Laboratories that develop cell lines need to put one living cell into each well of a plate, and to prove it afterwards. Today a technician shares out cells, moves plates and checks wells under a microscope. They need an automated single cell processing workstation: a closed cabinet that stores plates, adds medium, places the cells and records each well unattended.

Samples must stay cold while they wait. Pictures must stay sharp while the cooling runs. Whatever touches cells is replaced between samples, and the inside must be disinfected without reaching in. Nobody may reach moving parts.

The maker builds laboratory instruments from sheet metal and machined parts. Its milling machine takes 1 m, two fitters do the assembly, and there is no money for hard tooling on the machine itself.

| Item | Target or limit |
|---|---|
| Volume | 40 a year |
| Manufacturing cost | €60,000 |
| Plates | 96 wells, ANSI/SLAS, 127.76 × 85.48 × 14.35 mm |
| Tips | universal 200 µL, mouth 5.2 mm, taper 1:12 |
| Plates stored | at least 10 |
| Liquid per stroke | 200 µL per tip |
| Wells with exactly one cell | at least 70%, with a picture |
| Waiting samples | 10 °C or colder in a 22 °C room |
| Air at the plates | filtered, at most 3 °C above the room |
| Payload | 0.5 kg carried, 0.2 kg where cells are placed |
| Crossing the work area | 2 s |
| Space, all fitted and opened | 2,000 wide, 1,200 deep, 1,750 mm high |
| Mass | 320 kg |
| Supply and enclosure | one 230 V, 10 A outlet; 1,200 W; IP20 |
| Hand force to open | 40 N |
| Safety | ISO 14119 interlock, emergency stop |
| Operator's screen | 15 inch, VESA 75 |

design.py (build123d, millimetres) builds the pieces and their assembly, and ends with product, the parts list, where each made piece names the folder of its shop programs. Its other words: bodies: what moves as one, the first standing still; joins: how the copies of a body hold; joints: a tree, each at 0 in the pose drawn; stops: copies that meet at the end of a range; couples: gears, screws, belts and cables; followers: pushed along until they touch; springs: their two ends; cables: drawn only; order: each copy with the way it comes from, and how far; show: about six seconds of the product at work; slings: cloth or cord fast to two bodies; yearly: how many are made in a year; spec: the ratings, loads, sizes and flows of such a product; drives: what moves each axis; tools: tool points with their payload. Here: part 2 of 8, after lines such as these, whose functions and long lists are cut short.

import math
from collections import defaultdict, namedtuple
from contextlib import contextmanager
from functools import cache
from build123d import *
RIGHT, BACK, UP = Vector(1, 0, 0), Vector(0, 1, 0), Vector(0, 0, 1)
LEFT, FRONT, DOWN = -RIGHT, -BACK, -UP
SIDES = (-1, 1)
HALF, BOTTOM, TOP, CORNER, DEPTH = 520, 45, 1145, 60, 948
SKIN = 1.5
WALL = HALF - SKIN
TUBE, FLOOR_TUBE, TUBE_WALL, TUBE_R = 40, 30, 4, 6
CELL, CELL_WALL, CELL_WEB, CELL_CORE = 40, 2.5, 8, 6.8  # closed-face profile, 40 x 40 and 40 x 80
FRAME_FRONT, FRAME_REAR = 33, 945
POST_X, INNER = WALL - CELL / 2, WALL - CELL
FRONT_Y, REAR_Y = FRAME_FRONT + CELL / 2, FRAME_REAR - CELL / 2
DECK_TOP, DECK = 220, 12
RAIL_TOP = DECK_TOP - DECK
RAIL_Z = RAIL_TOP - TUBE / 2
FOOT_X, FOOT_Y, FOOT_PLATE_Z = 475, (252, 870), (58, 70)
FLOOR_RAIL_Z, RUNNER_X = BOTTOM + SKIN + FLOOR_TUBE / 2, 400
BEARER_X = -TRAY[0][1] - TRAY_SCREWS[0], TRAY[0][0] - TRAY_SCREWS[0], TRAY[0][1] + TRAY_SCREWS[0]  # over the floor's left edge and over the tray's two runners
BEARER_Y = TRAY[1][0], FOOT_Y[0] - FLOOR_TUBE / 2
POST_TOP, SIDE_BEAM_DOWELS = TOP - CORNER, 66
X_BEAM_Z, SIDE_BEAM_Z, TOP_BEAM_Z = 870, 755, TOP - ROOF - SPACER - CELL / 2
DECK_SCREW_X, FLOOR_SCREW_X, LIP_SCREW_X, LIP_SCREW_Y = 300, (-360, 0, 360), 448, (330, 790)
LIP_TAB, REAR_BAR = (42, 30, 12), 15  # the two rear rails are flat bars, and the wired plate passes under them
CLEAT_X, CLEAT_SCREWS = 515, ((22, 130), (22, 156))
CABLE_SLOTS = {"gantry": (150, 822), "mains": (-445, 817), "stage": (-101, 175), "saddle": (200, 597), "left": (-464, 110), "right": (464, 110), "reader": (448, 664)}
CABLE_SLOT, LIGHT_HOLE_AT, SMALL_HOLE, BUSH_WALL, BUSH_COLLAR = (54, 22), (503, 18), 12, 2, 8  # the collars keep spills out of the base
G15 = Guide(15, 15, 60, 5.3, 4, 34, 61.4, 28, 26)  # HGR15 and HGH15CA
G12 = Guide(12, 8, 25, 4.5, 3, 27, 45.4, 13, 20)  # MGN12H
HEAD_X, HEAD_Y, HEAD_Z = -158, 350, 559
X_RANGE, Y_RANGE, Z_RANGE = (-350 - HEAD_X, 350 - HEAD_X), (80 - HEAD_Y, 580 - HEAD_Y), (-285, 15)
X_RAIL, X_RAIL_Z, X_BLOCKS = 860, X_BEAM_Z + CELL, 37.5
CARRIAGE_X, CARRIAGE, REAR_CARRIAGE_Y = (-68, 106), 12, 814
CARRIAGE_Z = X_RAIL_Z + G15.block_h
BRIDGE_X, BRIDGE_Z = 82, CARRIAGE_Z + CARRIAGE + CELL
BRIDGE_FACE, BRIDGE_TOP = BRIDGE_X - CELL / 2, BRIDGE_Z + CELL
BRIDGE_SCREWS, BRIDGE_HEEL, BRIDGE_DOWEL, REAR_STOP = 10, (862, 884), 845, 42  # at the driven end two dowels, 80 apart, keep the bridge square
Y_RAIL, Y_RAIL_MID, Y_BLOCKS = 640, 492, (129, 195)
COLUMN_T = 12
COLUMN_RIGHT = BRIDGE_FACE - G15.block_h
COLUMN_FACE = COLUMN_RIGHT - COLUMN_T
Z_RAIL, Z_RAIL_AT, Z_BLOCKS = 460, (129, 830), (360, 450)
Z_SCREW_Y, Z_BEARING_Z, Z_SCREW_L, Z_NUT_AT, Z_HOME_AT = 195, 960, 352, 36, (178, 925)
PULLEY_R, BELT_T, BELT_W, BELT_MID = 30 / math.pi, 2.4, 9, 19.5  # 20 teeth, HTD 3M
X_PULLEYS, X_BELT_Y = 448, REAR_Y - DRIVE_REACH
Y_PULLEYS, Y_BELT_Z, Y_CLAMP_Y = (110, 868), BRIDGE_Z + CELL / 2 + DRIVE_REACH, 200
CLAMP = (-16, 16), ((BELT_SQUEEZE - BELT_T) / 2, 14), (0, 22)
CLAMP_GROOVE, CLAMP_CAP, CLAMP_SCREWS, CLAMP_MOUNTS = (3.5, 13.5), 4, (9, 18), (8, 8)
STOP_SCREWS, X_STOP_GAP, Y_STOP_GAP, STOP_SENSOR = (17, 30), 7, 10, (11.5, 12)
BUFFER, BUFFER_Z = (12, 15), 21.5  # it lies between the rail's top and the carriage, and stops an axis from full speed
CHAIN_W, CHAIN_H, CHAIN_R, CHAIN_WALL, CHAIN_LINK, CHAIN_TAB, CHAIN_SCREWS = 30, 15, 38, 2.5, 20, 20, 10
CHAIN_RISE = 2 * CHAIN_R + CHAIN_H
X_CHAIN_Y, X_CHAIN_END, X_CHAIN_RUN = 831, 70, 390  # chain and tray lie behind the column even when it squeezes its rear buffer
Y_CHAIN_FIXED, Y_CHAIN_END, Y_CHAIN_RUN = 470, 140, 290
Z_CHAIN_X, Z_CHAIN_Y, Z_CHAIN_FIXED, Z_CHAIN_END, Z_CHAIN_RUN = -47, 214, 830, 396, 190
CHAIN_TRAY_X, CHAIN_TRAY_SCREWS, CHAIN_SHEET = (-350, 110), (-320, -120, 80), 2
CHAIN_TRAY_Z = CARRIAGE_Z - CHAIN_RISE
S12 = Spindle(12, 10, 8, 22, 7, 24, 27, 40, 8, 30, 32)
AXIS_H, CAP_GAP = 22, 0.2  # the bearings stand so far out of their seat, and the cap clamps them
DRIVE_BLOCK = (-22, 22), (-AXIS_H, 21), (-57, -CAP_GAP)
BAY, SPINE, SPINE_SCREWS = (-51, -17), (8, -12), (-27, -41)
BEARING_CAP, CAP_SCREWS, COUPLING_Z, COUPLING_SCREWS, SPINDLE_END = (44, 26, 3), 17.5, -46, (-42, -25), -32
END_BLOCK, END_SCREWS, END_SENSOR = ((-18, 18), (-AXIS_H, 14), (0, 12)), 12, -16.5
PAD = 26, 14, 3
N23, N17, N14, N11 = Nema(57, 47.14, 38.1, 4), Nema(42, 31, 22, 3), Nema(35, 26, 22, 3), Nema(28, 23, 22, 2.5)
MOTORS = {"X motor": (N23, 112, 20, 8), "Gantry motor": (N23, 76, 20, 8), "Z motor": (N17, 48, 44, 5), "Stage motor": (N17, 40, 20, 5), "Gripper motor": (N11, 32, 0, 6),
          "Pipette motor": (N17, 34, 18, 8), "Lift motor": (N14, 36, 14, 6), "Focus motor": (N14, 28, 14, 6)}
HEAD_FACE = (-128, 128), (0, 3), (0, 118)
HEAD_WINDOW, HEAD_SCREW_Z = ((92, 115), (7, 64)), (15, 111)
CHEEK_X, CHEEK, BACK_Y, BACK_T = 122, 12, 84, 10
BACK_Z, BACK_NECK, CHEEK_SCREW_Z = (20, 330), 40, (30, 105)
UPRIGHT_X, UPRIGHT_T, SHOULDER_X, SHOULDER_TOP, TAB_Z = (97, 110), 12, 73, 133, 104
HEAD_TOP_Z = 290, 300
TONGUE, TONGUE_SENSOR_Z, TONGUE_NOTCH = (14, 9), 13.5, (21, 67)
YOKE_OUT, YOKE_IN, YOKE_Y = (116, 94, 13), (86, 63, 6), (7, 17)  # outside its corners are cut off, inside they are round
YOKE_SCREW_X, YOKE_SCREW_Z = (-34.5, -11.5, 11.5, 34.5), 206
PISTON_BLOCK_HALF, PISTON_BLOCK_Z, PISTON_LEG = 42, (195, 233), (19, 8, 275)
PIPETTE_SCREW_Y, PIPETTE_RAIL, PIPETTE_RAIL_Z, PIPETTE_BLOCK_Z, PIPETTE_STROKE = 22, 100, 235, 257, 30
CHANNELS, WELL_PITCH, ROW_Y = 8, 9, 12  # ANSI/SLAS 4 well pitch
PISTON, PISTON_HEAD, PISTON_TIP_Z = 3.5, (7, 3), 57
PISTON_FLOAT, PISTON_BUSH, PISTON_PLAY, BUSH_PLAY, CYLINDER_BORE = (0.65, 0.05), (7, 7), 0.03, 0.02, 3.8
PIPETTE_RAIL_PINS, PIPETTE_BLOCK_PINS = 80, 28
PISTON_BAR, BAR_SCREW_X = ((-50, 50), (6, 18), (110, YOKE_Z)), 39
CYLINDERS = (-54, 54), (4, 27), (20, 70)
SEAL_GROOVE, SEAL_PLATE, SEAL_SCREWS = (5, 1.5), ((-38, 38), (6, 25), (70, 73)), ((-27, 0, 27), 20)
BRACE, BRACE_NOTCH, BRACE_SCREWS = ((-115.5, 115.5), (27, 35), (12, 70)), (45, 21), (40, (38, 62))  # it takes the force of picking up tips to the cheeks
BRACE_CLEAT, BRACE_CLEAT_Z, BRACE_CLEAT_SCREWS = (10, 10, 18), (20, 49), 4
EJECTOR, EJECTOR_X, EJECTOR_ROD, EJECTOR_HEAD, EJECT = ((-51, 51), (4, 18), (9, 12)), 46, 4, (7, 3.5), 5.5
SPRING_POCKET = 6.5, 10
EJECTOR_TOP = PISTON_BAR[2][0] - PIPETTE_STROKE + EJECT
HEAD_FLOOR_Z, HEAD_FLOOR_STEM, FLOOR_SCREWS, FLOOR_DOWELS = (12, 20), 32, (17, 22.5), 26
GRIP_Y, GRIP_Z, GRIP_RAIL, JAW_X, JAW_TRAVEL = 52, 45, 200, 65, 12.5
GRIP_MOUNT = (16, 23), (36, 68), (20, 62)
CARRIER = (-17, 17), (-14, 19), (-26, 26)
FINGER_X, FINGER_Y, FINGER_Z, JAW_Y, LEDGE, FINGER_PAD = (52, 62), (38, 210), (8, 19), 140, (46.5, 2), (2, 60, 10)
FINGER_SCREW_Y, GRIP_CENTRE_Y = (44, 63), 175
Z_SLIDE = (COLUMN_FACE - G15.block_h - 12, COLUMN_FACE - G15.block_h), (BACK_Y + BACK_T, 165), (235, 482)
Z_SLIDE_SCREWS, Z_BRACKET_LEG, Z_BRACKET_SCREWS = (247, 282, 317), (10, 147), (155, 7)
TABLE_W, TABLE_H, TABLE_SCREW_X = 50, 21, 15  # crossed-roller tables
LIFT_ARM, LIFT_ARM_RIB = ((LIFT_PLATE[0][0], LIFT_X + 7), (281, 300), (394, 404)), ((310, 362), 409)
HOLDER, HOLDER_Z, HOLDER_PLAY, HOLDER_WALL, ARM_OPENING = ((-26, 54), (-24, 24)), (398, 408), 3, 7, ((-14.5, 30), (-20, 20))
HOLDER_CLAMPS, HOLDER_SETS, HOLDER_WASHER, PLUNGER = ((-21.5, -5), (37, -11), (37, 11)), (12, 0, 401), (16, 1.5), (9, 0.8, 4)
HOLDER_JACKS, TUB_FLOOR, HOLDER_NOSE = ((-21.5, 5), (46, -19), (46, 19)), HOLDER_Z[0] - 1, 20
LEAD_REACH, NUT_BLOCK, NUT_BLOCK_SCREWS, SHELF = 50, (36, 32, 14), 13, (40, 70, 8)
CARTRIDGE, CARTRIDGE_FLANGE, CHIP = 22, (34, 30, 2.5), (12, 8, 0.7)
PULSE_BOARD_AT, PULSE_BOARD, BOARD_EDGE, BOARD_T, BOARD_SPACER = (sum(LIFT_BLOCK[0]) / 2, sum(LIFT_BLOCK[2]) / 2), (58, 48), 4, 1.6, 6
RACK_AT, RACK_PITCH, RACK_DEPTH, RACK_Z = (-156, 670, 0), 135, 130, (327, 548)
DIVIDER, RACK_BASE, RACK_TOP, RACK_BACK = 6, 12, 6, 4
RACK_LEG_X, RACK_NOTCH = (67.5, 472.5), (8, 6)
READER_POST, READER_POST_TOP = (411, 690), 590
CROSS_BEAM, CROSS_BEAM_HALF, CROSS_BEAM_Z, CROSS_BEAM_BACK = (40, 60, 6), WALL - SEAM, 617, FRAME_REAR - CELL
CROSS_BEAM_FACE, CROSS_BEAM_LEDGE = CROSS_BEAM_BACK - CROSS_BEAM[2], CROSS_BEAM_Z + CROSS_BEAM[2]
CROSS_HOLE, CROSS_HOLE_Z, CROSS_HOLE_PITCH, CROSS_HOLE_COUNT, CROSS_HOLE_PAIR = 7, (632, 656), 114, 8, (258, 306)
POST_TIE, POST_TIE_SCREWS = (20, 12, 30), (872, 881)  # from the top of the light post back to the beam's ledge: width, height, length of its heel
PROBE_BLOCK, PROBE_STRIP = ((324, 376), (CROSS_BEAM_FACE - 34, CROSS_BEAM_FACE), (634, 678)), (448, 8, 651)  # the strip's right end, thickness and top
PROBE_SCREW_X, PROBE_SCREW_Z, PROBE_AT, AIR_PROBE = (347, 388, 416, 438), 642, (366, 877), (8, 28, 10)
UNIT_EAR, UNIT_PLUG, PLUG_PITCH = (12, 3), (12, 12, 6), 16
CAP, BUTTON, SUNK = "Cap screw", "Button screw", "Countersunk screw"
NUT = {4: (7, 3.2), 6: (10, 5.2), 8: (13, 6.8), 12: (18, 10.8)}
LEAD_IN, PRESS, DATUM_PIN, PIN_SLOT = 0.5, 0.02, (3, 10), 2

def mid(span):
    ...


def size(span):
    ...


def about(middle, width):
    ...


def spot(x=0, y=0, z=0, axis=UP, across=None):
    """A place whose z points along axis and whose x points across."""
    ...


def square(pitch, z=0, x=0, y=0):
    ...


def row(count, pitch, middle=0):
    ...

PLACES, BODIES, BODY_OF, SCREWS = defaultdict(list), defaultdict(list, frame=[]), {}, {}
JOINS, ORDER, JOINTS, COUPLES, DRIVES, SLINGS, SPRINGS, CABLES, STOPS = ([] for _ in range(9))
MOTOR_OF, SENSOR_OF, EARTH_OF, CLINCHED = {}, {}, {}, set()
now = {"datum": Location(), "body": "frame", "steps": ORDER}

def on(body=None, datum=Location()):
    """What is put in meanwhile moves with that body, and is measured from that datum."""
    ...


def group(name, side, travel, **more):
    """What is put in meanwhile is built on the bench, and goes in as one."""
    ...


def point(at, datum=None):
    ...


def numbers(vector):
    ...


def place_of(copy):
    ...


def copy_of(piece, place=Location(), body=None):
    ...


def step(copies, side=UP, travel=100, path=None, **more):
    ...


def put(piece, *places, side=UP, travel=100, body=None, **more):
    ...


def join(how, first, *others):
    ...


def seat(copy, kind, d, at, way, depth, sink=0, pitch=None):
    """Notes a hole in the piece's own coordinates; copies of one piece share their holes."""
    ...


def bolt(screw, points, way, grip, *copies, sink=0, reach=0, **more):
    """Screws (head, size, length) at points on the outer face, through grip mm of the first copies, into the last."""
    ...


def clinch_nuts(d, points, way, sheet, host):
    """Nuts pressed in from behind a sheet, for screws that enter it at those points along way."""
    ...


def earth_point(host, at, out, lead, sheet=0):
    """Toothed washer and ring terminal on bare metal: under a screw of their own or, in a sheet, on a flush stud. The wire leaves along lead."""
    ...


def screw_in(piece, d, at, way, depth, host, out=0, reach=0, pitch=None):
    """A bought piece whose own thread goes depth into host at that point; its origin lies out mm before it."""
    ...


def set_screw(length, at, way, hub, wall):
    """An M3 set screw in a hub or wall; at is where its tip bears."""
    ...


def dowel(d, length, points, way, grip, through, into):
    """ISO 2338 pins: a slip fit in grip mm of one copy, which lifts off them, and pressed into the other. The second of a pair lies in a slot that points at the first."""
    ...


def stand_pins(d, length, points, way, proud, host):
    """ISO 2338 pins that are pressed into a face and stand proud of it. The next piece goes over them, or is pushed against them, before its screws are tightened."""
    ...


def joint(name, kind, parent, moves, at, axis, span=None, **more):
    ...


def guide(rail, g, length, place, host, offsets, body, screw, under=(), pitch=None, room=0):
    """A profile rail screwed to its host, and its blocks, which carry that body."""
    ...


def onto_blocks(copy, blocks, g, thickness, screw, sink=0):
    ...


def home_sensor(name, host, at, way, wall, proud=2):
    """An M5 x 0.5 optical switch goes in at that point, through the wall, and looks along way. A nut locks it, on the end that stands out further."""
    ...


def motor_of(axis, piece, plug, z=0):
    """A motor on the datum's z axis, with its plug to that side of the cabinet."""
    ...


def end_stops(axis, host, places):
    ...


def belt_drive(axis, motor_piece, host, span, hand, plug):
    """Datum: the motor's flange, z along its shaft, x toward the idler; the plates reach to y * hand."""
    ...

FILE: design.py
def belt_clamp(axis, place, host, thickness, pulley, belt, turn):
    """Datum: the middle of the strand on the face that carries the clamp. turn: the way the rotor turns as the slide goes forward, by the strand that is clamped."""
    with on(datum=place):
        clamp = put("Belt clamp", side=BACK, travel=6)
        bolt((CAP, 4, 16), [(s * CLAMP_MOUNTS[0], CLAMP_MOUNTS[1], -thickness) for s in SIDES], UP, thickness, host, clamp, sink=4.5)
        cap = put("Belt clamp cap", travel=30)
        bolt((CAP, 3, 10), [(s * CLAMP_SCREWS[0], CLAMP[1][0] - CLAMP_CAP, CLAMP_SCREWS[1]) for s in SIDES], BACK, CLAMP_CAP, cap, clamp)
    COUPLES.append({"follows": axis + " rotor", "drive": axis, "ratio": turn * 360 / (2 * math.pi * PULLEY_R), "between": [pulley, clamp], "belt": belt})


def ball_screw_drive(axis, s, motor_piece, plug, host, moves, length, nut_at, carrier, turn, rated, brake=False):
    """Drive block, motor, coupling, paired bearings, end support, and the screw with its nut in a carrier (piece, place)."""
    parent, rotor, n = now["body"], axis + " rotor", f" {s.d}"
    housing = put("Drive block" + n, side=BACK, travel=50)
    bolt((CAP, 4, 12), [(0, SPINE[1], z) for z in SPINE_SCREWS], FRONT, AXIS_H + SPINE[1], housing, host, sink=4.5)
    with group(axis + " motor", DOWN, 40):
        motor, shaft = motor_of(axis, motor_piece, plug, DRIVE_BLOCK[2][0]), copy_of(motor_piece + " shaft", spot(0, 0, DRIVE_BLOCK[2][0], UP, BACK), rotor)
        step([motor, shaft])
        coupling = put("Coupling", Pos(0, 0, COUPLING_Z), travel=30, body=rotor)
        set_screw(6, (0, 2, COUPLING_SCREWS[0]), FRONT, coupling, 7.5)
    bolt((CAP, 3, 10), square(N17.square, BAY[0]), DOWN, BAY[0] - DRIVE_BLOCK[2][0], housing, motor)
    with group(axis + " spindle", UP, 40, path=[UP * 24, BACK * 5.5, UP * 16, BACK * 100]):
        screw, nut = copy_of(axis.title() + " ball screw", body=rotor), copy_of("Ball nut" + n, Pos(0, 0, nut_at), moves)
        step([screw, nut])
        bracket = put(*carrier, travel=350, body=moves)
        # Their heads are low enough for the flange to meet its buffer pad first
        bolt((BUTTON, 4, 16) if s == S12 else (CAP, 3, 10), [(0, k * s.pcd / 2, nut_at - s.flange_l) for k in SIDES], UP, s.flange_l, nut, bracket)
        support = end_support(axis, screw, length)
        pad = put("Buffer pad", Pos(0, 0, BEARING_CAP[2]), side=DOWN, travel=50)
        cap = put("Bearing cap" + n, side=DOWN, travel=50)
        for k in (1, 2):
            inner, outer = copy_of("Thrust bearing inner" + n, Pos(0, 0, -k * s.width), rotor), copy_of("Thrust bearing outer" + n, Pos(0, 0, -k * s.width))
            step([inner, outer], DOWN, 40)
        put("Lock nut" + n, Pos(0, 0, -2 * s.width), side=DOWN, travel=30, body=rotor)
    bolt((CAP, 3, 10), [(k * CAP_SCREWS, 0, BEARING_CAP[2]) for k in SIDES], DOWN, BEARING_CAP[2] + CAP_GAP, cap, housing)
    bolt((CAP, 4, 30), [(k * END_SCREWS, END_BLOCK[1][1], length + mid(END_BLOCK[2])) for k in SIDES], FRONT, size(END_BLOCK[1]), support, host, sink=12)
    join("glue", pad, cap)
    set_screw(6, (0, 2, COUPLING_SCREWS[1]), FRONT, coupling, 7.5)
    joint(rotor, "hinge", parent, rotor, (0, 0, -s.width), UP)
    COUPLES.append({"follows": rotor, "drive": axis, "ratio": turn * 360 / s.lead, "between": [screw, nut], "unit": True})
    DRIVES.append({"joint": axis, "by": [motor, shaft], "rated": rated, "peak": round(1.25 * rated), "speed": 150, "brake": brake})
    return bracket, support


def end_support(axis, screw, length):
    """It is pushed onto the screw at the bench, while an anvil can still back the screw's bare drive end."""
    with on(datum=Pos(0, 0, length)):
        with group(axis + " end support", UP, 15):
            support = put("End block")
            inner, outer = copy_of("End bearing inner", body=BODY_OF[screw]), copy_of("End bearing outer")
            step([inner, outer], DOWN, 20)
            pad = put("Buffer pad", Pos(0, 0, -PAD[2]), side=DOWN, travel=20)
    join("press", outer, support)
    join("press", inner, screw)
    join("glue", pad, support)
    return support


def lead_nut(copy, host):
    with on(datum=now["datum"].inverse() * place_of(copy)):
        bolt((CAP, 2.5, 8), [(0, s * 7.5, 3) for s in SIDES], DOWN, 3, copy, host)


def lead_screw_axis(axis, motor_piece, plug, shelf, thickness, reach, moves, carrier, turn, rated, speed):
    """Datum: the motor's flange, z along its screw. The nut's flange faces the motor and seats at reach."""
    rotor, frame = axis + " rotor", MOTORS[motor_piece][0]
    motor, screw = motor_of(axis, motor_piece, plug), copy_of(axis.title() + " lead screw", body=rotor)
    nut = copy_of(axis.title() + " nut", spot(0, 0, reach, DOWN, BACK), moves)
    step([motor, screw, nut], DOWN, reach + 40)
    bolt((CAP, 3, 12 if thickness < 10 else 14), square(frame.square, thickness), DOWN, thickness, shelf, motor)
    lead_nut(nut, carrier)
    joint(rotor, "hinge", now["body"], rotor, (0, 0, 0), UP)
    COUPLES.append({"follows": rotor, "drive": axis, "ratio": turn * 180, "between": [screw, nut], "unit": True})
    DRIVES.append({"joint": axis, "by": [motor, screw], "rated": rated, "peak": round(1.25 * rated), "speed": speed})


def chain(piece, place, offset, fixed, moving):
    """Datum: the fixed end on its seat, x toward the loop; the moving end lies offset further along x."""
    with on(BODY_OF[fixed], place):
        copy = put(piece, in_place="threaded")  # it is rolled into place and its ends are screwed down
        bolt((SUNK, 3, 8), [(x, 0, CHAIN_WALL) for x in about(-CHAIN_TAB / 2, CHAIN_SCREWS)], DOWN, CHAIN_WALL, copy, fixed)
        bolt((SUNK, 3, 8), [(x, 0, CHAIN_RISE - CHAIN_WALL) for x in about(offset - CHAIN_TAB / 2, CHAIN_SCREWS)], UP, CHAIN_WALL, copy, moving)
    SLINGS.append([copy, BODY_OF[fixed], BODY_OF[moving]])


def stand_unit(piece, at, sizes, z, host, screw=(BUTTON, 4, 8), reach=0):
    """A bought unit that stands on two ears."""
    copy = put(piece, Pos(*at, z), travel=max(30, reach))
    bolt(screw, [(at[0], at[1] + s * (sizes[1] + UNIT_EAR[0]) / 2, z + UNIT_EAR[1]) for s in SIDES], DOWN, UNIT_EAR[1], copy, host, reach=reach)
    return copy


def unit_plugs(sizes):
    """A unit's plugs stand in a row along its longer side."""
    return [(v, 0) if sizes[0] > sizes[1] else (0, v) for v in row(sum(sizes[3:]), PLUG_PITCH)]


def board_holes(board):
    return [(a * (board[0] / 2 - BOARD_EDGE), b * (board[1] / 2 - BOARD_EDGE)) for a in SIDES for b in SIDES]


def mount_board(piece, board, host):
    """Datum: on the host's face, under the board's middle."""
    put("Board spacer", *[Pos(x, y, 0) for x, y in board_holes(board)], travel=20)
    put(piece, Pos(0, 0, BOARD_SPACER), travel=20)
    bolt((CAP, 3, 12), [(x, y, BOARD_SPACER + BOARD_T) for x, y in board_holes(board)], DOWN, BOARD_SPACER + BOARD_T, host)


# ======== The assembly, in the order in which it is built ========

def lay_base():
    # The base is MIG welded in a jig, and painted afterwards
    sides = put("Side rail", *[spot(s * POST_X, mid((FRAME_FRONT, FRAME_REAR)), RAIL_Z, BACK) for s in SIDES])
    for y in FRONT_Y, FOOT_Y[0]:
        join("weld", put("Cross rail", spot(0, y, RAIL_Z, RIGHT)), *sides)
    for y in FOOT_Y[1], REAR_Y:
        join("weld", put("Rear rail", spot(0, y, RAIL_TOP - REAR_BAR / 2, RIGHT)), *sides)
    for k, y in enumerate(FOOT_Y):
        legs = put("Leg", *[Pos(s * FOOT_X, y, mid((FOOT_PLATE_Z[1], RAIL_TOP - TUBE))) for s in SIDES], side=DOWN)
        plates = put("Foot plate", *[Pos(s * FOOT_X, y, FOOT_PLATE_Z[0]) for s in SIDES], side=DOWN)
        floor_rail = put("Floor rail", spot(0, y, FLOOR_RAIL_Z, RIGHT), side=DOWN)
        for leg, plate, side in zip(legs, plates, sides):
            join("weld", leg, plate, side)
            join("weld", floor_rail, plate)
    for s, runner in zip(SIDES, put("Runner", *[spot(s * RUNNER_X, mid(FOOT_Y), FLOOR_RAIL_Z, BACK) for s in SIDES], side=DOWN)):
        join("weld", runner, "Floor rail-1", "Floor rail-2")
        join("weld", runner, *put("Lip tab", *[spot(s * (RUNNER_X + FLOOR_TUBE / 2), y, BOTTOM + SKIN, UP, RIGHT * s) for y in LIP_SCREW_Y], side=DOWN))
    join("weld", "Floor rail-1", *put("Floor bearer", *[spot(x, mid(BEARER_Y), FLOOR_RAIL_Z, BACK) for x in BEARER_X], side=DOWN))
    for s, side in zip(SIDES, sides):
        join("weld", put("Panel cleat", Pos(s * CLEAT_X, 0, 0), side=DOWN), side)
    for k, (y, s) in enumerate((y, s) for y in FOOT_Y for s in SIDES):
        seat(f"Foot plate-{k + 1}", "tapped", 12, Vector(s * FOOT_X, y, FOOT_PLATE_Z[0]), UP, size(FOOT_PLATE_Z))
        with group(f"foot {k + 1}", DOWN, 40):
            put("Foot", Pos(s * FOOT_X, y, 0))
            put("Nut M12", Pos(s * FOOT_X, y, FOOT_PLATE_Z[0] - NUT[12][1]))
    earth_point(sides[0], (-INNER, 785, RAIL_Z), RIGHT, DOWN)


def cross_beams(kind, z, cells):
    for end, y, out in (("Front", FRONT_Y, FRONT), ("Rear", REAR_Y, BACK)):
        beam = put(f"{end} {kind}", spot(0, y, z, RIGHT), side=out)
        for s, hand in zip(SIDES, ("Left", "Right")):
            bolt((CAP, 8, 45), [(s * WALL, y, core) for core in row(cells, CELL, z)], LEFT * s, CELL, f"{hand} {end.lower()} post-1", beam, sink=14)


def lay_cross_beam():
    """It braces the rear posts, steadies the light post, and carries the probe that reads the air round the racks."""
    (_, (front, back), (_, top)), (_, strip, _) = PROBE_BLOCK, PROBE_STRIP
    with group("cross beam", RIGHT, 100, path=[FRONT * 10, RIGHT * 2 * HALF]):
        beam = put("Cross beam", spot(0, CROSS_BEAM_BACK, CROSS_BEAM_Z, UP, LEFT))
        join("press", beam, put("Grommet", Pos(*PROBE_AT, CROSS_BEAM_LEDGE), travel=20))
        bracket = put("Probe bracket", side=FRONT, travel=40)
        bolt((CAP, 4, 35), [(PROBE_SCREW_X[0], front, PROBE_SCREW_Z)], BACK, back - front, bracket, beam, sink=5)
        bolt((CAP, 4, 14), [(x, back - strip, PROBE_SCREW_Z) for x in PROBE_SCREW_X[1:]], BACK, strip, bracket, beam)
    for s, hand in zip(SIDES, ("Left", "Right")):
        bolt((CAP, 5, 16), [(s * POST_X, CROSS_BEAM_FACE, z) for z in CROSS_HOLE_Z], BACK, CROSS_BEAM[2], beam, hand + " rear post-1")
    screw_in("Air probe", 6, (*PROBE_AT, top), DOWN, 8, bracket)
    tie = put("Post tie", side=RIGHT, travel=30)
    bolt((CAP, 8, 20), [(*READER_POST, READER_POST_TOP + POST_TIE[1])], DOWN, POST_TIE[1], tie, "Reader post-1", sink=8.5)
    bolt((CAP, 4, 14), [(READER_POST[0], y, CROSS_BEAM_LEDGE) for y in POST_TIE_SCREWS], DOWN, CROSS_BEAM[2], beam, tie)


def lay_frame():
    sides = "Side rail-1", "Side rail-2"
    with group("deck", UP, 100):
        deck = put("Deck")
        join("press", deck, *put("Cable bush", *[Pos(*at, DECK_TOP) for at in CABLE_SLOTS.values()], travel=20))
        earth_point(deck, (-324, 740, RAIL_TOP), DOWN, BACK)
        join("press", deck, *put("Grommet", *[Pos(s * LIGHT_HOLE_AT[0], LIGHT_HOLE_AT[1], DECK_TOP) for s in SIDES], travel=20))
        with on(datum=Pos(*RACK_AT)):
            for x in RACK_LEG_X:
                leg = put("Rack leg", Pos(x, RACK_DEPTH / 2, mid((DECK_TOP, RACK_Z[0] - RACK_BASE))))
                bolt((CAP, 8, 25), [(x, y, RAIL_TOP) for y in about(RACK_DEPTH / 2, CELL)], UP, DECK, deck, leg)
        bolt((CAP, 8, 25), [(*READER_POST, RAIL_TOP)], UP, DECK, deck, put("Reader post", Pos(*READER_POST, mid((DECK_TOP, READER_POST_TOP)))))
    for y, rail in zip((FRONT_Y, *FOOT_Y, REAR_Y), ("Cross rail-1", "Cross rail-2", "Rear rail-1", "Rear rail-2")):
        bolt((SUNK, 4, 16), [(s * DECK_SCREW_X, y, DECK_TOP) for s in SIDES], DOWN, DECK, deck, rail)
    for s, hand, side in zip(SIDES, ("Left", "Right"), sides):
        x, ends = s * POST_X, (("front", (FRONT_Y, FRONT_Y + CELL), FRAME_FRONT, BACK), ("rear", (REAR_Y,), FRAME_REAR, FRONT))
        with group(hand.lower() + " side frame", UP, 100):
            beam = put(f"{hand} side beam", spot(x, mid((FRAME_FRONT + 2 * CELL, FRAME_REAR - CELL)), SIDE_BEAM_Z, BACK, LEFT))
            for end, ys, face, way in ends:
                depth = len(ys) * CELL
                pins = [Vector(x, face, z) + way * depth for z in about(SIDE_BEAM_Z, SIDE_BEAM_DOWELS) if s > 0]  # the right beam carries the cartridge lift
                stand_pins(5, 20, pins, way, 10, beam)
                post = put(f"{hand} {end} post", Pos(x, sum(ys) / len(ys), mid((DECK_TOP, POST_TOP))), side=-way)
                for at in pins:
                    seat(post, "slip", 5, at, -way, 10)
                bolt((CAP, 8, 45), [(x, face, z) for z in about(SIDE_BEAM_Z, CELL)], way, depth, post, beam, sink=depth - CELL + 14)
        for end, ys, _, _ in ends:
            bolt((CAP, 8, 35), [(x, y, RAIL_TOP - TUBE) for y in ys], UP, TUBE + DECK, side, deck, f"{hand} {end} post-1", sink=TUBE - TUBE_WALL)
    lay_cross_beam()
    cross_beams("X beam", X_BEAM_Z, 2)

def lay_gantry():
    x_blocks = [guide("X rail", G15, X_RAIL, Pos(0, y, X_RAIL_Z), beam, [HEAD_X + s * X_BLOCKS for s in SIDES], "bridge", (CAP, 4, 20))
                for y, beam in ((FRONT_Y, "Front X beam-1"), (REAR_Y, "Rear X beam-1"))]
    joint("x", "slide", "frame", "bridge", (HEAD_X, REAR_Y, CARRIAGE_Z), RIGHT, X_RANGE)
    end_stops("x", "Front X beam-1", [spot(s * (X_RAIL / 2 + X_STOP_GAP), FRONT_Y, X_RAIL_Z, UP, RIGHT * s) for s in SIDES])
    with on(datum=Pos(-X_PULLEYS, X_BELT_Y, X_RAIL_Z)):
        x_pulley, x_belt = belt_drive("x", "X motor", "Rear X beam-1", 2 * X_PULLEYS, 1, FRONT)
    for s, hand in zip(SIDES, ("Left", "Right")):  # the driven end meets its buffers first, so that an overrun doesn't twist the bridge
        stop = screw_in("Stop spacer", 4, (s * INNER, REAR_Y, X_RAIL_Z + BUFFER_Z), RIGHT * s, 8, hand + " rear post-1")
        screw_in("Buffer", 4, (s * (INNER - REAR_STOP), REAR_Y, X_RAIL_Z + BUFFER_Z), RIGHT * s, 6, stop)
    with group("chain tray", FRONT, 100):
        tray = put("Chain tray")
        clinch_nuts(3, [(x, X_CHAIN_Y, CHAIN_TRAY_Z) for x in about(X_CHAIN_END + CHAIN_TAB / 2, CHAIN_SCREWS)], DOWN, CHAIN_SHEET, tray)
    bolt((BUTTON, 4, 10), [(x, FRAME_REAR - CELL - CHAIN_SHEET, X_BEAM_Z + CELL / 2) for x in CHAIN_TRAY_SCREWS], BACK, CHAIN_SHEET, tray, "Rear X beam-1")

    with on("bridge", Pos(HEAD_X, 0, 0)):
        with group("bridge", UP, 200):
            bridge = put("Bridge", spot(BRIDGE_X, mid((FRAME_FRONT, FRAME_REAR)), BRIDGE_Z, BACK, LEFT))
            carriages = [put(end + " carriage", side=DOWN) for end in ("Front", "Rear")]
            for carriage, pins, screws in zip(carriages, ([FRONT_Y], [REAR_Y, BRIDGE_DOWEL]), (about(FRONT_Y, 2 * BRIDGE_SCREWS), about(REAR_Y, 2 * BRIDGE_SCREWS) + BRIDGE_HEEL)):
                dowel(5, 20, [(BRIDGE_X, y, CARRIAGE_Z) for y in pins], UP, CARRIAGE, carriage, bridge)
                bolt((CAP, 5, 16), [(BRIDGE_X, y, CARRIAGE_Z) for y in screws], UP, CARRIAGE, carriage, bridge, sink=5.5)
        for carriage, blocks in zip(carriages, x_blocks):
            onto_blocks(carriage, blocks, G15, CARRIAGE, (CAP, 4, 12), 4.5)
        belt_clamp("x", spot(0, X_BELT_Y + PULLEY_R, CARRIAGE_Z, DOWN, LEFT), carriages[1], CARRIAGE, x_pulley, x_belt, -1)
        y_blocks = [b for z in about(BRIDGE_Z, CELL) for b in guide("Y rail", G15, Y_RAIL, spot(BRIDGE_FACE, Y_RAIL_MID, z, LEFT), bridge, [HEAD_Y + y - Y_RAIL_MID for y in Y_BLOCKS], "column", (CAP, 4, 20))]
        joint("y", "slide", "bridge", "column", (COLUMN_RIGHT, HEAD_Y + mid(Y_BLOCKS), BRIDGE_Z), BACK, Y_RANGE)
        end_stops("y", bridge, [spot(BRIDGE_FACE, Y_RAIL_MID + s * (Y_RAIL / 2 + Y_STOP_GAP), BRIDGE_Z - CELL / 2, LEFT, BACK * s) for s in SIDES])
        with on(datum=spot(BRIDGE_FACE, Y_PULLEYS[1], Y_BELT_Z, LEFT, FRONT)):
            y_pulley, y_belt = belt_drive("y", "Gantry motor", bridge, size(Y_PULLEYS), -1, DOWN)

        with on("column", Pos(0, HEAD_Y, 0)):
            column = put("Z column", side=LEFT)
            onto_blocks(column, y_blocks, G15, COLUMN_T, (CAP, 4, 12), 4.5)
            belt_clamp("y", spot(COLUMN_RIGHT, Y_CLAMP_Y, Y_BELT_Z - PULLEY_R, RIGHT, FRONT), column, COLUMN_T, y_pulley, y_belt, -1)
            with group("chain bracket", UP, 100):
                bracket = put("Y chain bracket")
                clinch_nuts(3, [(BRIDGE_X, y, BRIDGE_TOP + CHAIN_RISE) for y in about(Y_CHAIN_END + CHAIN_TAB / 2, CHAIN_SCREWS)], UP, CHAIN_SHEET, bracket)
            bolt((BUTTON, 4, 10), [(COLUMN_RIGHT + CHAIN_SHEET, Y_CHAIN_END + CHAIN_TAB / 2 + s * 8, Y_BELT_Z) for s in SIDES], LEFT, CHAIN_SHEET, bracket, column)
            home_sensor("z", column, (COLUMN_RIGHT, *Z_HOME_AT), LEFT, COLUMN_T, 1)
            z_blocks = guide("Z rail", G15, Z_RAIL, spot(COLUMN_FACE, *Z_RAIL_AT, LEFT, UP), column, [HEAD_Z + z - Z_RAIL_AT[1] for z in Z_BLOCKS], "head", (CAP, 4, 20), room=100)
            joint("z", "slide", "column", "head", (Z_SLIDE[0][1], Z_RAIL_AT[0], HEAD_Z + mid(Z_BLOCKS)), UP, Z_RANGE)
            with on(datum=spot(COLUMN_FACE - AXIS_H, Z_SCREW_Y, Z_BEARING_Z, DOWN, FRONT)):
                # 0.5 N m on a lead of 10 mm
                nut_bracket, _ = ball_screw_drive("z", S12, "Z motor", BACK, column, "head", Z_SCREW_L, Z_NUT_AT, ("Z nut bracket", Pos(0, 0, Z_NUT_AT)), 1, 220, brake=True)
            post = put("Z chain post", side=LEFT)
            bolt((CAP, 4, 20), [(COLUMN_RIGHT, Z_CHAIN_Y + 6, Z_CHAIN_FIXED + CHAIN_TAB / 2 + s * 5) for s in SIDES], LEFT, COLUMN_T, column, post)
            with on("head", Pos(0, 0, HEAD_Z)):
                with group("head", FRONT, 100, path=[FRONT * 150, LEFT * 110]):
                    slide, lug = lay_head()
                onto_blocks(slide, z_blocks, G15, size(Z_SLIDE[0]), (CAP, 4, 12), 4.5)
                middle = Z_BEARING_Z - Z_NUT_AT - S12.body_l / 2 - HEAD_Z
                bolt((CAP, 4, 20), [(Z_SLIDE[0][0] - Z_BRACKET_LEG[0], Z_BRACKET_SCREWS[0], middle + s * Z_BRACKET_SCREWS[1]) for s in SIDES], RIGHT, Z_BRACKET_LEG[0], nut_bracket, slide)
            chain("Z chain", spot(Z_CHAIN_X, Z_CHAIN_Y, Z_CHAIN_FIXED, FRONT, DOWN), Z_CHAIN_FIXED - HEAD_Z - Z_CHAIN_END, post, lug)
        chain("Y chain", spot(BRIDGE_X, Y_CHAIN_FIXED, BRIDGE_TOP, UP, FRONT), Y_CHAIN_FIXED - HEAD_Y - Y_CHAIN_END, bridge, bracket)
    chain("X chain", spot(X_CHAIN_END, X_CHAIN_Y, CHAIN_TRAY_Z, UP, LEFT), -HEAD_X, tray, carriages[1])
    cross_beams("top beam", TOP_BEAM_Z, 1)


def lay_head():
    rear, channels = BACK_Y + BACK_T, row(CHANNELS, WELL_PITCH)
    back = put("Head back")
    slide = put("Z slide", side=BACK)
    bolt((CAP, 5, 16), [(mid(Z_SLIDE[0]), BACK_Y, z) for z in Z_SLIDE_SCREWS], BACK, BACK_T, back, slide, sink=5.5)
    lug = put("Z chain lug", side=LEFT)
    bolt((CAP, 4, 16), [(Z_SLIDE[0][1], Z_CHAIN_Y - CHAIN_RISE - 5, Z_CHAIN_END + CHAIN_TAB / 2 + s * 5) for s in SIDES], LEFT, size(Z_SLIDE[0]), slide, lug, sink=4.5)
    for name, x, z in (("grip", JAW_X + 12, GRIP_Z + 20), ("pipette", -PISTON_LEG[0] - 13, PISTON_BLOCK_Z[1] - 8)):
        home_sensor(name, back, (x, rear, z), FRONT, BACK_T, 6)
    home_sensor("plate", back, (0, BACK_Y, TONGUE_SENSOR_Z), BACK, BACK_T, 7)

    # Gripper
    jaws, cleats = ("left jaw", "right jaw"), []
    blocks = guide("Gripper rail", G12, GRIP_RAIL, spot(0, BACK_Y, GRIP_Z, FRONT), back, [s * JAW_X for s in SIDES], jaws, (CAP, 3, 10))
    with group("gripper drive", FRONT, 100):
        flange = spot(GRIP_MOUNT[0][0], GRIP_Y, GRIP_Z, RIGHT, UP)
        motor, screw = copy_of("Gripper motor", flange), copy_of("Gripper twin screw", flange, "grip rotor")
        MOTOR_OF["grip"] = motor
        step([motor, screw])
        mount = put("Gripper motor mount", side=RIGHT, travel=130)
        with on(datum=flange):
            bolt((CAP, 2.5, 10), square(N11.square, size(GRIP_MOUNT[0])), DOWN, size(GRIP_MOUNT[0]), mount, motor)
        for s, jaw in zip(SIDES, jaws):
            carrier = put("Jaw carrier", Pos(s * JAW_X, GRIP_Y, GRIP_Z) * Rot(0, 90 - s * 90, 0), side=RIGHT * s, body=jaw)
            nut = put("Gripper nut", spot(s * (JAW_X + CARRIER[0][1]), GRIP_Y, GRIP_Z, RIGHT * s, UP), side=RIGHT * s, body=jaw)
            lead_nut(nut, carrier)
    for k, (s, jaw, hand) in enumerate(zip(SIDES, jaws, ("Left", "Right"))):
        carrier = f"Jaw carrier-{k + 1}"
        onto_blocks(carrier, blocks[k:k + 1], G12, size(CARRIER[1]), (CAP, 3, 25), 11)
        finger = put(hand + " finger", side=DOWN, body=jaw)
        bolt((CAP, 3, 12), [(s * mid(FINGER_X), y, FINGER_Z[0]) for y in FINGER_SCREW_Y], UP, size(FINGER_Z), finger, carrier, sink=3.5)
        join("glue", put("Finger pad", spot(s * FINGER_X[0], GRIP_CENTRE_Y, LEDGE[1] + FINGER_PAD[2] / 2 + 1, LEFT * s), side=LEFT * s, travel=20, body=jaw), finger)
        with group(hand.lower() + " cheek", RIGHT * s, 30):
            cheek = put("Head cheek", Pos(s * CHEEK_X, 0, 0))
            join("press", put("Gripper bush", spot(s * (CHEEK_X - CHEEK / 2), GRIP_Y, GRIP_Z, RIGHT * s), side=LEFT * s, travel=20), cheek)
            wall, y = s * (CHEEK_X - CHEEK / 2), BRACE[1][0] - BRACE_CLEAT[1] / 2
            for z in BRACE_CLEAT_Z:
                cleats.append(put("Brace cleat", Pos(wall - s * BRACE_CLEAT[0] / 2, y, z), side=LEFT * s, travel=20))
                bolt((CAP, 3, 16), [(wall - s * BRACE_CLEAT[0], y, z - BRACE_CLEAT_SCREWS)], RIGHT * s, BRACE_CLEAT[0], cleats[-1], cheek)
        bolt((CAP, 4, 20), [(s * CHEEK_X, rear, z) for z in CHEEK_SCREW_Z], FRONT, BACK_T, back, cheek)
    joint("grip", "slide", "head", "right jaw", (JAW_X, BACK_Y - G12.h, GRIP_Z), LEFT, (0, JAW_TRAVEL))
    joint("left jaw", "slide", "head", "left jaw", (-JAW_X, BACK_Y - G12.h, GRIP_Z), RIGHT, (0, JAW_TRAVEL))
    joint("grip rotor", "hinge", "head", "grip rotor", (0, GRIP_Y, GRIP_Z), RIGHT)
    COUPLES.append({"follows": "grip rotor", "drive": "grip", "ratio": 180, "between": [screw, "Gripper nut-2"], "unit": True})
    COUPLES.append({"follows": "left jaw", "drive": "grip rotor", "ratio": 1 / 180, "between": ["Gripper nut-1", screw], "unit": True})
    DRIVES.append({"joint": "grip", "by": [motor, screw], "rated": 20, "peak": 40, "speed": 30})

    # Pipettor: cylinders, nozzles and tip ejector
    with group("cylinders", DOWN, 80):
        cylinders = put("Cylinder block")
        for nozzle in put("Nozzle", *[Pos(x, ROW_Y, 0) for x in channels], side=DOWN, travel=30):
            join("glue", nozzle, cylinders)  # retaining compound, which seals it too
        shoulder = CYLINDERS[2][1] - PISTON_BUSH[1]
        put("Piston seal", *[Pos(x, ROW_Y, shoulder - SEAL_GROOVE[1] / 2) for x in channels], travel=15)
        put("Piston bush", *[Pos(x, ROW_Y, shoulder) for x in channels], travel=15)
        plate = put("Seal plate", travel=20)
        bolt((CAP, 3, 8), [(x, SEAL_SCREWS[1], SEAL_PLATE[2][1]) for x in SEAL_SCREWS[0]], DOWN, size(SEAL_PLATE[2]), plate, cylinders)
        floor = put("Head floor", side=DOWN, travel=30)
        dowel(4, 16, [(s * FLOOR_DOWELS, FLOOR_SCREWS[1], HEAD_FLOOR_Z[0]) for s in SIDES], UP, size(HEAD_FLOOR_Z), floor, cylinders)
        bolt((BUTTON, 4, 16), [(s * FLOOR_SCREWS[0], FLOOR_SCREWS[1], HEAD_FLOOR_Z[0]) for s in SIDES], UP, size(HEAD_FLOOR_Z), floor, cylinders)
        brace = put("Head brace", side=BACK, travel=30)
        bolt((CAP, 4, 12), [(s * BRACE_SCREWS[0], BRACE[1][1], z) for s in SIDES for z in BRACE_SCREWS[1]], FRONT, size(BRACE[1]), brace, cylinders, sink=4.5)
        pocket = CYLINDERS[2][1] - SPRING_POCKET[1]
        springs = put("Ejector spring", *[Pos(s * EJECTOR_X, ROW_Y, pocket) for s in SIDES], travel=30)
        with on("ejector"):
            ejector = put("Ejector plate", side=DOWN, travel=30)
            for s, spring in zip(SIDES, springs):
                seat(ejector, "tapped", 3, Vector(s * EJECTOR_X, ROW_Y, EJECTOR[2][1]), DOWN, size(EJECTOR[2]))
                put("Ejector rod", Pos(s * EJECTOR_X, ROW_Y, EJECTOR[2][1]))
                SPRINGS.append({"copy": spring, "from": ["head", numbers(point((s * EJECTOR_X, ROW_Y, pocket)))], "to": ["ejector", numbers(point((s * EJECTOR_X, ROW_Y, EJECTOR_TOP - EJECTOR_HEAD[1])))]})
    dowel(4, 16, [(s * FLOOR_DOWELS, BACK_Y + BACK_T / 2, HEAD_FLOOR_Z[0]) for s in SIDES], UP, size(HEAD_FLOOR_Z), floor, back)
    bolt((BUTTON, 4, 16), [(s * FLOOR_SCREWS[0], BACK_Y + BACK_T / 2, HEAD_FLOOR_Z[0]) for s in SIDES], UP, size(HEAD_FLOOR_Z), floor, back)
    for cleat in cleats:
        with on(datum=now["datum"].inverse() * place_of(cleat)):
            bolt((CAP, 3, 16), [(0, -BRACE_CLEAT[1] / 2, BRACE_CLEAT_SCREWS)], BACK, BRACE_CLEAT[1], cleat, brace)
    bolt((BUTTON, 3, 12), [(mid(GRIP_MOUNT[0]), GRIP_Y + s * 6, HEAD_FLOOR_Z[0]) for s in SIDES], UP, size(HEAD_FLOOR_Z), floor, mount)
    joint("eject", "slide", "head", "ejector", (0, ROW_Y, CYLINDERS[2][1]), DOWN, (0, EJECT))

    # Pipettor: pistons, yoke and their drive
    stand_pins(*DATUM_PIN, [((G12.w + DATUM_PIN[0]) / 2, BACK_Y, z) for z in about(PIPETTE_RAIL_Z, PIPETTE_RAIL_PINS)], BACK, 2.5, back)
    blocks = guide("Pipette rail", G12, PIPETTE_RAIL, spot(0, BACK_Y, PIPETTE_RAIL_Z, FRONT, UP), back, [PIPETTE_BLOCK_Z - PIPETTE_RAIL_Z], "pistons", (CAP, 3, 10), pitch=75)
    with on("pistons"):
        with group("pistons", UP, 30):
            bar = put("Piston bar")
            put("Piston", *[Pos(x, ROW_Y, PISTON_TIP_Z) for x in channels], travel=70)
            yoke = put("Yoke")
            bolt((CAP, 3, 16), [(s * BAR_SCREW_X, ROW_Y, PISTON_BAR[2][0]) for s in SIDES], UP, size(PISTON_BAR[2]), bar, yoke)
            carrier = put("Piston block")
            stand_pins(*DATUM_PIN, [((G12.block_w + DATUM_PIN[0]) / 2, BACK_Y - G12.block_h, z) for z in about(PIPETTE_BLOCK_Z, PIPETTE_BLOCK_PINS)], FRONT, 4, carrier)
            bolt((CAP, 4, 12), [(x, 1, YOKE_SCREW_Z) for x in YOKE_SCREW_X], BACK, YOKE_Y[0] - 1, carrier, yoke, sink=3)
        onto_blocks(carrier, blocks, G12, PISTON_LEG[1], (CAP, 3, 8), 3)
    joint("pipette", "slide", "head", "pistons", (0, BACK_Y - G12.h, PIPETTE_BLOCK_Z), DOWN, (0, PIPETTE_STROKE))
    uprights = put("Head upright", *[Pos(0, HEAD_FACE[1][1] + UPRIGHT_T / 2, 0) * Rot(0, 0, 90 - s * 90) for s in SIDES], side=FRONT)
    face = put("Head face", side=FRONT)
    for k, s in enumerate(SIDES):
        bolt((BUTTON, 4, 12), [(s * CHEEK_X, 0, HEAD_SCREW_Z[0])], BACK, HEAD_FACE[1][1], face, f"Head cheek-{k + 1}")
        bolt((BUTTON, 4, 25), [(s * CHEEK_X, 0, HEAD_SCREW_Z[1])], BACK, HEAD_FACE[1][1] + UPRIGHT_T, face, uprights[k], f"Head cheek-{k + 1}")
    top = put("Head top", side=FRONT)
    bolt((CAP, 4, 16), [(s * (BACK_NECK - 10), rear, mid(HEAD_TOP_Z)) for s in SIDES], FRONT, BACK_T, back, top, sink=4.5)  # sunk, as they pass the column's edge
    for s, upright in zip(SIDES, uprights):
        bolt((CAP, 4, 20), [(s * mid(UPRIGHT_X), HEAD_FACE[1][1] + UPRIGHT_T / 2, HEAD_TOP_Z[1])], DOWN, size(HEAD_TOP_Z), top, upright)
    with on(datum=spot(0, PIPETTE_SCREW_Y, HEAD_TOP_Z[1], DOWN)):
        lead_screw_axis("pipette", "Pipette motor", LEFT, top, size(HEAD_TOP_Z), HEAD_TOP_Z[1] - PISTON_BLOCK_Z[1], "pistons", carrier, -1, 180, 20)
    return slide, lug


def roller_table(piece, length, place, host, thickness, body, shift=0):
    """A crossed-roller table, screwed from behind its host. Datum: the middle of its underside, y along its travel."""
    with on(datum=place):
        base, table = copy_of(piece + " base"), copy_of(piece, Pos(0, shift, 0), body)
        step([base, table], UP, 30)
        bolt((CAP, 4, thickness + 6 - (thickness + 6) % 4), [(a * TABLE_SCREW_X, b * (length / 2 - 15), -thickness) for a in SIDES for b in SIDES], UP, thickness, host, base)
    return table


def lead_screw_mounts(host, thickness, carrier, shelf_z, nut_z, way):
    """Datum: on the host's face, under the screw; y away from that face, z along the screw. way: from the nut to the motor."""
    with on(BODY_OF[carrier]):
        nut_block = put("Nut block", Pos(0, LEAD_REACH, nut_z + NUT_BLOCK[2] / 2) * Rot(0, 90 - 90 * way, 0), side=BACK, travel=40)
        bolt((CAP, 3, 25), [(s * NUT_BLOCK_SCREWS, TABLE_H + 10 + NUT_BLOCK[1], nut_z + NUT_BLOCK[2] / 2) for s in SIDES], FRONT, NUT_BLOCK[1], nut_block, carrier, sink=13)
    shelf = put("Motor shelf", Pos(0, LEAD_REACH, shelf_z + SHELF[2] / 2) * Rot(0, 90 - 90 * way, 0), side=BACK, travel=40)
    bolt((CAP, 4, thickness + 10), [(s * 12, -thickness, shelf_z + SHELF[2] / 2) for s in SIDES], BACK, thickness, host, shelf)
    return nut_block, shelf


def lay_holder(arm):
    """Datum: on the floor, under the chip. The contact pins and a ball plunger press the cartridge into one corner of the holder."""
    (left, right), (front, back), (under, top), (x, y, z) = *HOLDER, HOLDER_Z, HOLDER_SETS
    with group("holder", UP, 30):
        holder = put("Cartridge holder")
        seat(holder, "tapped", 4, Vector(0, back, top - PLUNGER[2]), FRONT, back - CARTRIDGE / 2 - 1)
        put("Ball plunger", spot(0, CARTRIDGE / 2 + PLUNGER[1], top - PLUNGER[2], BACK), side=BACK, travel=15)
        contacts = put("Contact block", Pos(0, 0, under), side=DOWN)
        bolt((CAP, 3, 16), [(18, s * 11, under - 10) for s in SIDES], UP, 10, contacts, holder)
    reach, washers = HOLDER_WALL + HOLDER_PLAY, LIFT_ARM[2][0] - HOLDER_WASHER[1]
    for at, way in ((left, y, z), RIGHT), ((right, y, z), LEFT), ((x, front, z), BACK), ((x, back, z), FRONT):
        set_screw(reach, at, way, arm, reach)
    for at in HOLDER_JACKS:
        set_screw(10, (*at, TUB_FLOOR), DOWN, holder, top - TUB_FLOOR)
    put("Wide washer", *[Pos(*at, washers) for at in HOLDER_CLAMPS], side=DOWN, travel=20)
    bolt((CAP, 4, 12), [(*at, washers) for at in HOLDER_CLAMPS], UP, under - washers, holder)
    return holder
